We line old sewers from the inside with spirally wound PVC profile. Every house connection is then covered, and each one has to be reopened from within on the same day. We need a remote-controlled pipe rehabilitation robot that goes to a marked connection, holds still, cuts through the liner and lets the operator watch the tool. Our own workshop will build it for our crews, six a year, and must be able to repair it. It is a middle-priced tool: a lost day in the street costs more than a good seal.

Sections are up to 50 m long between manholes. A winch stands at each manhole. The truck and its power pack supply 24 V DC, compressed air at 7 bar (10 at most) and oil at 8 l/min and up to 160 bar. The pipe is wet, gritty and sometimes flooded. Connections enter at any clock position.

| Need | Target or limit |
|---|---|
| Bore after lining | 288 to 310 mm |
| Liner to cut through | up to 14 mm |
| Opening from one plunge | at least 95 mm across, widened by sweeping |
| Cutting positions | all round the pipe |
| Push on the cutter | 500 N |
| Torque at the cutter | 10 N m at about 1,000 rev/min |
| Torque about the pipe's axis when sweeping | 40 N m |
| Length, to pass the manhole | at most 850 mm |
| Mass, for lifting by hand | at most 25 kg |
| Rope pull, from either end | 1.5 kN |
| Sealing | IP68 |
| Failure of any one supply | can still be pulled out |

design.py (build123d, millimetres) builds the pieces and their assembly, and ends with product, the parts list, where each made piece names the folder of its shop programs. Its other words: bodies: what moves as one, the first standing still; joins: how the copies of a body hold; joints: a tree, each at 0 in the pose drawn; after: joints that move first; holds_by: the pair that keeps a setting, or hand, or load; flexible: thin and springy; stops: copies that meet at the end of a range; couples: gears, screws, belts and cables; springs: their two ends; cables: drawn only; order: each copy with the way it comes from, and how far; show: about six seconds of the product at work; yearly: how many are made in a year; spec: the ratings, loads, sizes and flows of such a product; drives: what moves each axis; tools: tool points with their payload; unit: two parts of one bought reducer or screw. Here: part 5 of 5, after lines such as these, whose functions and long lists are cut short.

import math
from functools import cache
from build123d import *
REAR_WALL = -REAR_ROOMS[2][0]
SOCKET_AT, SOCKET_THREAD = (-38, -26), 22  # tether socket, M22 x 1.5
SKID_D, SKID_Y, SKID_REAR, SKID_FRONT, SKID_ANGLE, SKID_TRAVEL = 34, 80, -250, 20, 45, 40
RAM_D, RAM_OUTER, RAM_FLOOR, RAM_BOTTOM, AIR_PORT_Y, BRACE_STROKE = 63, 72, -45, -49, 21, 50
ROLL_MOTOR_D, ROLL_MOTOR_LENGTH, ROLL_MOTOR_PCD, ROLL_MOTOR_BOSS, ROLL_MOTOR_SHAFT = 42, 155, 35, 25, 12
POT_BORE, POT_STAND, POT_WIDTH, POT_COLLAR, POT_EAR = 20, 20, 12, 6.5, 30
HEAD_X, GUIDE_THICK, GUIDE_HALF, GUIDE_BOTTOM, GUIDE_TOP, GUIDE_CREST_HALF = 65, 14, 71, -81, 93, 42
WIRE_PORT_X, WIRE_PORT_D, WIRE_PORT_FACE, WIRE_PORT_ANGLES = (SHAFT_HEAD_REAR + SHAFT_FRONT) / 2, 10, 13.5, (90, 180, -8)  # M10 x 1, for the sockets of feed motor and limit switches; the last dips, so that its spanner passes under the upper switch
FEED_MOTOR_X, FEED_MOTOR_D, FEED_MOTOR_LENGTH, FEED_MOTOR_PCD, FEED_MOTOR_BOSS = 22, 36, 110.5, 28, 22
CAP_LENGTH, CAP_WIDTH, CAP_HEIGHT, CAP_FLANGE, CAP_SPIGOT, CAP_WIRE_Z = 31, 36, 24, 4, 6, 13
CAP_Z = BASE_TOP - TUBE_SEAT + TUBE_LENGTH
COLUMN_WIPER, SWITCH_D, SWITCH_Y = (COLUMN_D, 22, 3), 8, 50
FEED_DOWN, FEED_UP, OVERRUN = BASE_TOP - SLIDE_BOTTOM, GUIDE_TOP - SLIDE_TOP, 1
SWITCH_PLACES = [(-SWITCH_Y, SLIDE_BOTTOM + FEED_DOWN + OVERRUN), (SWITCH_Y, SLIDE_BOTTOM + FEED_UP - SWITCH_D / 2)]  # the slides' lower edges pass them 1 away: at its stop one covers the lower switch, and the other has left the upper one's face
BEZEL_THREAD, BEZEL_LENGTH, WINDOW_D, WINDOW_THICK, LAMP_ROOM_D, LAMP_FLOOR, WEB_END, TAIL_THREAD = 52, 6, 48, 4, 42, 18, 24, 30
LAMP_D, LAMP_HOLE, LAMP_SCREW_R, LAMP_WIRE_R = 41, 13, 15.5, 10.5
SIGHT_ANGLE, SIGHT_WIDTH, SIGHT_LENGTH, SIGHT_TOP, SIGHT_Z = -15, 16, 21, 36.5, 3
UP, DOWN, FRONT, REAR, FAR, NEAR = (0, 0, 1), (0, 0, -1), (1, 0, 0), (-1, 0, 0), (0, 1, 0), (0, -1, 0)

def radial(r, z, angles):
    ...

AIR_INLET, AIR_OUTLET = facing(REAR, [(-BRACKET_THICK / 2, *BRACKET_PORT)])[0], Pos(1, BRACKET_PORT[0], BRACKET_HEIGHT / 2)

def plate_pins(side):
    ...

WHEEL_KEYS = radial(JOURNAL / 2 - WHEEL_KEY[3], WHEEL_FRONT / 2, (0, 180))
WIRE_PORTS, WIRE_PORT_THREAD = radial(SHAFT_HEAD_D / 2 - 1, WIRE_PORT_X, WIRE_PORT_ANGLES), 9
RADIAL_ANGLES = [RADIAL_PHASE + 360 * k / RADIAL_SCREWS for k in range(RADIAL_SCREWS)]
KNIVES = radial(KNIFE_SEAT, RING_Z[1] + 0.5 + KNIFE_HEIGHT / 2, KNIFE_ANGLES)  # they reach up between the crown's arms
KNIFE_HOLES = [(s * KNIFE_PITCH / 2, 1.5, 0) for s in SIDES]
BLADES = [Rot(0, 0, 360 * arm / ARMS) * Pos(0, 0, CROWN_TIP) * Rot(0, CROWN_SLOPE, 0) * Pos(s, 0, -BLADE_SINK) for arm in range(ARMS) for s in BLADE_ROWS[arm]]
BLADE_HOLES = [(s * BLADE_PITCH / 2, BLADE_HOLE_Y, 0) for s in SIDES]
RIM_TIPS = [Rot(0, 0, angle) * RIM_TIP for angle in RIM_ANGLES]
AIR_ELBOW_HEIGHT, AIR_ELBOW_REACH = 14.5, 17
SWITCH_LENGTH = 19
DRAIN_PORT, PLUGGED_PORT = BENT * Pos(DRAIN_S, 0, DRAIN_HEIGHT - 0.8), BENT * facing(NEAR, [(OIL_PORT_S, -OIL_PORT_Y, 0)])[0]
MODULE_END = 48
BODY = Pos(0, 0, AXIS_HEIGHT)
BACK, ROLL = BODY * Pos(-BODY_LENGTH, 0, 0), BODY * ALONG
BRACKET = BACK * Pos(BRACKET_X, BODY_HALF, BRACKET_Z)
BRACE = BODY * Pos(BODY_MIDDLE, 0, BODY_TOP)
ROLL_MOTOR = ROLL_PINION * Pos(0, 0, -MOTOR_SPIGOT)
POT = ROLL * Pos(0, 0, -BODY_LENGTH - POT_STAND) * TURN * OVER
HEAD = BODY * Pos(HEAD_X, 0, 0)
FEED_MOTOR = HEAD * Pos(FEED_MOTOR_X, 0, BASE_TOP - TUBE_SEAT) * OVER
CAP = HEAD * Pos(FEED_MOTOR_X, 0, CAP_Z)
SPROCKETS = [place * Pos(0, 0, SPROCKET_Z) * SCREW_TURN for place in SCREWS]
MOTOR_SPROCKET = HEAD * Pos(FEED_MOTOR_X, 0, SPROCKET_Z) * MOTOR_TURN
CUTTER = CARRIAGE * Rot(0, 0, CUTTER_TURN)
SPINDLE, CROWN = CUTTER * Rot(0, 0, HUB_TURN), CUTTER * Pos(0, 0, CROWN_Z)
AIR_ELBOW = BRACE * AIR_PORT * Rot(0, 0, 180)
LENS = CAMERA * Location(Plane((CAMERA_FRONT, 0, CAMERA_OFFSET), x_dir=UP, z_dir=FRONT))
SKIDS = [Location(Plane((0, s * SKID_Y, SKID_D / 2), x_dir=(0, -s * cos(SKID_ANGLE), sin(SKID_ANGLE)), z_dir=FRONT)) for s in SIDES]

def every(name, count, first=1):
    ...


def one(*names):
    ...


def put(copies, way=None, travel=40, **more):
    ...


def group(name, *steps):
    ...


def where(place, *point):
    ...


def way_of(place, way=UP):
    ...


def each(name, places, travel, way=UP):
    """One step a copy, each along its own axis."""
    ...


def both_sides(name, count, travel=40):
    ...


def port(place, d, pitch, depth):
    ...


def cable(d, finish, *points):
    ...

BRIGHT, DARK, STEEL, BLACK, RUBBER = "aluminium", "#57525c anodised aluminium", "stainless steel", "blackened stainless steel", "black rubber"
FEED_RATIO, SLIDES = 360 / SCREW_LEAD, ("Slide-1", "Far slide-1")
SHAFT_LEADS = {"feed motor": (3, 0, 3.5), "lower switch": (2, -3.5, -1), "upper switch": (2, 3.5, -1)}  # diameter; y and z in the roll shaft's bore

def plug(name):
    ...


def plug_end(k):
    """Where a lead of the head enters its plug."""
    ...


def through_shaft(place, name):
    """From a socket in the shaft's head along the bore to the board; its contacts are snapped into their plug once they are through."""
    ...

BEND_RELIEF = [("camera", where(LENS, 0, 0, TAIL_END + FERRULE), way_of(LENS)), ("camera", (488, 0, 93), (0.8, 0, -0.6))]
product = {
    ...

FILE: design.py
    # Supplies with a fuse to each rail, a spare 24 V battery with its changeover switch, drivers, air valve, rear winch and the latching stop button are in the truck; the oil pack and the front winch stand at the next manhole.
    # The stop cuts both bridges and the brake line, dumps the oil and halts the winches. The air valve stays as it is, so the robot stays braced until the cutter has been drawn in after a reset.
    # 24 V, 0.5 A by the tether: limit switches, and the terminal board's 5 V (encoders) and 3.3 V (controller, angle sensor, inclinometer, dew sensor).
    # The board's controller reads encoders and sensors on the spot, and sends their values up the tether by RS-485. The brake has a return core of its own.
    # Roll motor: bridge of 24 V, limited to 2.2 A; brake 24 V, 0.3 A; encoder to the board's counter. Tether, terminal board, roll motor lead.
    # Feed motor: bridge of 24 V, limited to 1 A, and away from the crown to what pushes 600 N; encoder to the board's counter; two limit switches to the bridge's inputs. Tether, terminal board, leads through the roll shaft, sockets in its head.
    # The truck's stop loop runs to the next manhole above ground, out of the cutter's reach.
    # 12 V, 0.3 A by the red cable: video module and lamp board. Air, 7 bar to brace and 2 to tow: the rear coupling and the blue hose, whose loop follows the shoe.
    # Oil: the pack's hoses end on the motor, as the tether ends on its socket. Pressure and return, DN10, lose 11 bar each in 50 m, and turn in the elbows' swivels when the head rolls;
    # a third hose takes the case drain to the tank, so that the motor's shaft seal sees no back pressure. They are tied to the forward rope, which takes their drag, and hang in a loop from there
    # Both ropes pull within 10 of the roll axis. The rear one ends on the towing eye; the forward one's bridle is shackled to the tow lugs, 110 ahead of the cutter's rim, and rolls with the head on a swivel
    "cables": [
        cable(6, "#3a62b4 plastic", ("shoe", where(AIR_ELBOW, AIR_ELBOW_REACH, 0, AIR_ELBOW_HEIGHT), REAR), ("shoe", (-112, 50, 186), FAR), ("body", (-75, 80, 184), FRONT), ("body", (-15, 80, 177), (1, 0, -0.3)),
              ("body", (28, 94, 146), DOWN), ("body", (0, 104, 120), REAR), ("body", (-160, 84, 158), REAR), ("body", where(BRACKET * AIR_OUTLET, 0, 0, 19), DOWN)),
        cable(6, "#c23a48 rubber", ("camera", where(LENS, 0, 0, MODULE_END), way_of(LENS)), *BEND_RELIEF, ("camera", (509, 0, 73), (0.72, 0, -0.7)), ("skids", (620, 0, 3), FRONT)),
        cable(11, "#c23a48 rubber", *BEND_RELIEF),
        cable(1.5, "red rubber", ("camera", where(LENS, 0, LAMP_WIRE_R, LAMP_FLOOR - 1), way_of(LENS)), ("camera", where(LENS, 0, 9, WEB_END + 5), way_of(LENS))),
        cable(3, "grey rubber", ("head", where(FEED_MOTOR, 0, 0, -FEED_MOTOR_LENGTH - 4.5), UP), ("head", where(CAP, -13, 0, CAP_WIRE_Z), REAR), ("head", where(HEAD, -GUIDE_THICK, 0, CAP_Z + CAP_WIRE_Z), REAR),
              ("head", where(BODY, WIRE_PORT_X - 2, 0, CAP_Z + 3), DOWN), plug_end(0)),
        cable(2, RUBBER, ("head", where(HEAD, -SWITCH_LENGTH, *SWITCH_PLACES[0]), REAR), ("head", where(HEAD, -SWITCH_LENGTH - 6, -SWITCH_Y - 3, -48), UP), ("head", where(BODY, WIRE_PORT_X, -61, -8), UP), plug_end(1)),
        cable(2, RUBBER, ("head", where(HEAD, -SWITCH_LENGTH, *SWITCH_PLACES[1]), REAR), ("head", where(HEAD, -SWITCH_LENGTH - 7, SWITCH_Y + 7, 11), FAR), ("head", where(BODY, WIRE_PORT_X - 2, 66, 1), DOWN), plug_end(2)),
        *[through_shaft(place, name) for place, name in zip(WIRE_PORTS, SHAFT_LEADS)],
        cable(4, "grey rubber", ("body", where(ROLL_MOTOR, 0, 0, -ROLL_MOTOR_LENGTH - 4.5), REAR), plug("roll motor")),
        cable(2, "grey rubber", ("body", where(POT, 0, 18, POT_WIDTH), REAR), plug("angle")),
        *[cable(4, "grey rubber", ("body", where(BACK, REAR_WALL - 7, SOCKET_AT[0], SOCKET_AT[1] + dz), FRONT), ("body", where(BACK, -50, SOCKET_AT[0], SOCKET_AT[1] + dz), FRONT), plug(name)) for name, dz in (("power", 3), ("signals", -3))],
    ],
    # All screws of shoe, head, carriage and cutter are set in threadlocker, the skids' clamp screws in anti-seize paste; neither is listed as a join
    "order": [
        put(["Body-1"]), put(["Roll bush-1"], FRONT), put(["Roll bush-2"], REAR), put(every("End dowel", 2), FRONT), put(every("End dowel", 4, 3), REAR),
        group("motor plate", put(["Motor plate-1"]), put(["Pinion bush-1"], FRONT)),
        group("roll drive", put(one("Roll motor", "Roll motor shaft")), put(["Pinion key-1"], UP), put(["@motor plate"], FRONT), put(every("Roll motor screw", 4), FRONT), put(["Roll pinion-1"], FRONT)),
        put(["@roll drive"], FRONT, 170), put(every("Motor plate screw", 2), FRONT),
        group("gear case", put(["Gear case-1"]), put(["Roll seal-1"], FRONT), put(["Roll seal-2"], FRONT), put(["Pinion bush-2"], REAR), put(["End cord-1"], REAR), put(every("Case plug", 2), NEAR)),
        group("roll shaft", put(["Roll shaft-1"]), put(["Motor socket-1"], UP), *each("Switch socket", [ROLL * port for port in WIRE_PORTS[1:]], 40), put(["Pilot ring-1"], FRONT), put(["Head dowel-1"], FRONT),
              *each("Wheel key", [ROLL * key for key in WHEEL_KEYS], 20), put(["@gear case"], REAR, 210), put(["Roll wheel-1"], REAR, 190)),
        put(["@roll shaft"], FRONT, 190), put(every("Case screw", 4), FRONT, 50),
        put(["Thrust washer-1"], REAR), put(["Roll nut-1"], REAR), put(["Pot standoff-1"], REAR), put(one("Angle sensor", "Angle sensor rotor"), REAR), put(["Pot screw-1"], REAR), put(["Rotor screw-1"], UP, 10),
        group("bracket", put(["Hose bracket-1"]), put(["Air coupling-1"], REAR), put(["Air fitting-1"], UP)),
        group("rear", put(["Rear housing-1"]), put(every("Board standoff", 4), FRONT, 80), put(["Terminal board-1"], FRONT, 80), put(every("Board screw", 4), FRONT, 80), put(["End cord-2"], FRONT),
              put(["Tether socket-1"], REAR)),
        put(["@rear"], REAR, 60), put(every("Rear screw", 4), REAR, 100), put(["Towing eye-1"], REAR), put(["@bracket"], FAR), put(every("Bracket screw", 2), FAR),
        group("guide", put(["Guide plate-1"]), put(every("Limit switch", 2), REAR), put(every("Switch nut", 2), REAR), put(["Cap wire seal-1"], REAR), put(every("Base dowel", 2), FRONT),
              put(every("Lug dowel", 4), DOWN), put(every("Lug dowel", 8, 5), UP), put(one("Column lug", "Slotted lug"), DOWN), put(every("Lug screw", 2), DOWN)),
        put(["@guide"], FRONT), put(every("Head screw", 4), FRONT), put(["Motor plug-1"], UP), *each("Switch plug", [ROLL * port for port in WIRE_PORTS[1:]], 40),
        group("cap", put(["Motor cap-1"]), put(["Cap ring-1"], DOWN)),

        group("feed drive", put(["Screw base-1"]), put(["Feed seal-1"], DOWN), *[put([f"Screw bearing-{k}", f"Screw bearing ring-{k}"], UP) for k in (1, 2)], put(one("Feed motor", "Feed motor shaft"), UP, 70),
              put(every("Feed motor screw", 4), DOWN), put(["Motor tube-1"], UP, 130), put(["@cap"], UP)),
        put(["@feed drive"], FRONT, 60), put(every("Base screw", 4), FRONT, 80), put(every("Cap screw", 2), FRONT), put(every("Bellows", 2), UP, 70),
        group("spindle", put(["Spindle-1"]), put(one("Upper bearing", "Upper bearing ring"), UP, 80), put(["Bevel key-1"], way_of(SPINDLE, FRONT)), put(["Bevel wheel-1"], DOWN), put(["Spindle shim-1"], DOWN)),
        group("cover", put(["Gearbox cover-1"]), put(one("Lower bearing", "Lower bearing ring"), UP), put(["Cover ring-1"], UP)),
        group("oil motor", put(one("Oil motor", "Oil motor shaft")), put(["Motor key-1"], UP), put(["Bevel pinion-1"], REAR), put(["Pinion screw-1"], UP), put(["Drain plug-1"], way_of(DRAIN_PORT)), put(["Port plug-1"], NEAR),
              put(["Drain elbow-1"], FAR), put(every("Oil elbow", 2), FAR), put(every("Banjo bolt", 2), FAR)),
        *[group(name, put([SLIDES[k - 1]]), *[put([f"{piece}-{2 * k - end}"], way) for piece in ("Guide bush", "Column wiper") for end, way in ((1, DOWN), (0, UP))]) for k, name in enumerate(("near slide", "far slide"), 1)],
        *[group(f"screw {k}", put([f"Screw tube-{k}"]), put([f"Breather-{k}"], UP), put([f"Lead screw-{k}", f"Lead nut-{k}"], DOWN, 80)) for k in (1, 2)],
        group("crown", put(["Crown-1"]), put(["Point-1"], UP), *each("Rim tip", [CROWN * place for place in RIM_TIPS], 10)),
        *[group(f"knife {k}", put([f"Side knife-{k}"]), put([f"Knife tip-{k}"], way_of(CUTTER * place), 10)) for k, place in enumerate(KNIVES, 1)],
        *[group(f"blade {k}", put([f"Blade-{k}"]), put([f"Blade tip-{k}"], way_of(CROWN * place), 10)) for k, place in enumerate(BLADES, 1)],
        group("cutter", put(["Cutter drum-1"]), put(["Crown dowel-1"], UP), *[put([f"@knife {k}"], way_of(CUTTER * place), 20) for k, place in enumerate(KNIVES, 1)],
              *each("Knife screw", [CUTTER * place for place in KNIVES for _ in KNIFE_HOLES], 20), put(["@crown"], UP), put(every("Crown screw", 3), DOWN, 70),
              *[put([f"@blade {k}"], way_of(CROWN * place), 20) for k, place in enumerate(BLADES, 1)], *each("Blade screw", [CROWN * place for place in BLADES for _ in BLADE_HOLES], 20)),
        group("carriage", put(["Gearbox-1"]), put(["@spindle"], DOWN, 140), put(["@cover"], DOWN), put(every("Gearbox screw", 4), DOWN),
              put(["Spindle seal-2"], UP, 60), put(["Spindle seal-1"], UP, 60), put(["Filler plug-1"], FAR), put(["Bleed screw-1"], FRONT),
              put(["Motor ring-1"], FRONT), put(["Motor spacer-1"], FRONT), put(["@oil motor"], FRONT, 50), put(every("Oil motor bolt", 2), FRONT, 30), put(every("Oil motor screw", 2), FRONT, 30),
              *both_sides("Slide dowel", 2), put(["@near slide"], NEAR), put(["@far slide"], FAR), *both_sides("Slide screw", 4),
              *[put([f"@screw {k}"], DOWN, 100) for k in (1, 2)], put(every("Tube nut", 2), UP), put(["Neck plate-1"], UP, 60), put(every("Neck screw", 4), UP),
              put(["Hub key-1"], way_of(SPINDLE, FRONT)), put(["Cutter hub-1"], UP), put(["Hub washer-1"], UP), put(["Hub screw-1"], UP),
              put(["@cutter"], UP, 50), *each("Drum screw", [CUTTER * place for place in radial(0, 0, RADIAL_ANGLES)], 20)),
        # The endless chains go on with their sprockets, whose wide tooth gaps give them slack; the set screws are tightened past the chains' plates.
        group("chains", put(["Motor sprocket-1"]), put(every("Screw sprocket", 2), DOWN), *each("Set screw", [*SPROCKETS, MOTOR_SPROCKET], 15, FRONT), put(every("Chain", 2), in_place="wound")),
        put(["@carriage"], UP, 200), *[put(every(name, 2), DOWN) for name in ("Screw spacer", "Screw washer", "Screw circlip")], put(["@chains"], DOWN),
        # The slides' screws are tightened with both columns in. The far column's screws are tightened last, each with the carriage run up to its end.
        put(every("Column", 2), UP, 190), put(["Column lug-2", "Slotted lug-2"], UP), put(every("Lug screw", 4, 3), UP), put(every("Column screw", 2), DOWN), put(every("Column screw", 4, 3), UP),
        # Then, with the slides on their stop, each screw tube is turned from above until its shoulder bears under the lug, and held while its nut is tightened to 8 N m: so both screws share the thrust.
        group("foot", put(["Foot-1"]), put(["Foot nut-1"], UP)), put(["@foot"], DOWN),
        group("frame", put(["Hanger-1"]), put(every("Cross bar", 2), REAR), *both_sides("Rail", 2), put(every("Rail tab", 2), UP), put(every("Tow lug", 2), DOWN), put(["Fork-1"], FRONT),
              put(every("Stay", 2), DOWN), *both_sides("Rail sleeve", 2), *both_sides("Stay screw", 2), put(["Stay nut-1"], FAR), put(["Stay nut-2"], NEAR)),
        put(["@frame"], UP, 280), put(["Frame screw-1", "Frame screw-3"], NEAR), put(["Frame screw-2", "Frame screw-4"], FAR),
        group("tail", put(["Camera tail-1"]), put(["Tail ring-1"], way_of(LENS, DOWN)), put(["Tail gland-1"], way_of(LENS))),
        group("camera", put(["Camera case-1"]), put(["Video module-1"], way_of(LENS), 90), *[put(copies, way_of(LENS, DOWN)) for copies in (every("Lamp washer", 2), ["Lamp board-1"], every("Lamp screw", 2), ["Window gasket-1"], ["Window-1"], ["Bezel-1"])],
              put(["Camera clamp-1"], way_of(LENS), 60), put(["Camera screw-1"], NEAR), put(["@tail"], way_of(LENS)), *[put([copy], way_of(LENS * Rot(0, 0, SIGHT_ANGLE), FRONT)) for copy in one("Top block", "Top block screw")]),
        put(["@camera"], UP, 60), put(["Pivot bolt-1"], FAR), put(["Pivot nut-1"], NEAR),
        group("piston", put(["Ram piston-1"]), put(["Piston seal-1"], DOWN)),
        group("ram", put(["Ram cylinder-1"]), put(["@piston"], UP, 70), put(["Wiper-1"], UP)),
        *[group(f"bush {k}", put([f"Rod bush-{k}"]), put([f"Rod ring-{k}"], UP), put([f"Rod wiper-{k}"], UP)) for k in range(1, 5)],
        group("brace", put(["Top cover-1"]), put(["@ram"], UP, 70), *[put([f"@bush {k}"], UP, 70) for k in range(1, 5)], put(["Test plug-1"], UP), put(every("Return spring", 4), DOWN, 100),
              put(every("Guide rod", 4), DOWN, 130), put(["Shoe carrier-1"], UP), put(["Piston screw-1"], UP), put(every("Rod screw", 2), UP), put(["Air elbow-1"], UP),
              put(one("Top bar", "Side bar"), UP), put(every("Top bar screw", 4), UP), put(every("Side bar screw", 2), UP)),
        put(["Top cord-1"], UP), put(["@brace"], UP, 110), put(every("Cover screw", 4), UP),
        *[group(name, put([plate]), put([f"Stop pin-{k}"], (0, -way[1], 0)), put([f"Skid-{k}"], way_of(SKIDS[k - 1], REAR)), put(every("Skid pin", 3 * k, 3 * k - 2), way_of(plate_pins(way[1])[0])))
          for k, name, plate, way in ((1, "near skid", "Near plate-1", NEAR), (2, "far skid", "Far plate-1", FAR))],
        put(every("Slot bar", 4), DOWN, 120), put(["@near skid"], NEAR), put(["@far skid"], FAR),
        *both_sides("Long sleeve", 8), *both_sides("Long clamp screw", 8), *both_sides("Short sleeve", 8), *both_sides("Short clamp screw", 8),
    ],
    "show": [
        {"move": {"height": SKID_TRAVEL}, "seconds": 1},
        {"move": {"brace": BRACE_STROKE, "tilt": 12}, "seconds": 0.8},
        {"move": {"roll": 70}, "seconds": 1.2},
        {"light": True, "move": {"spindle": 1440, "feed": FEED_UP}, "seconds": 2, "steady": True},
        {"move": {"spindle": 2160, "feed": 0}, "seconds": 1, "steady": True},
        {"move": {"roll": 0, "brace": 0}, "seconds": 1},
    ],
    "spec": {
        "grams": 21000,
        "volts": 24, "ip": 68,
        "flows": [{"of": "air", "bar": 7, "in": where(AIR_ELBOW, AIR_ELBOW_REACH - 4, 0, AIR_ELBOW_HEIGHT), "out": where(BRACE, 0, 0, RAM_FLOOR + 5), "bore": 2}],
        "loads": [{"on": "Crown-1", "newtons": 500, "way": DOWN}, {"joint": "spindle", "newton_metres": 10}, {"joint": "roll", "newton_metres": 40}, {"on": "Top bar-1", "newtons": 1880, "way": DOWN}, {"in": "Ram cylinder-1", "bar": 10},
                  {"on": "Tow lug-1", "newtons": 750, "way": FRONT}, {"on": "Towing eye-1", "newtons": 1500, "way": REAR}],
    },
}
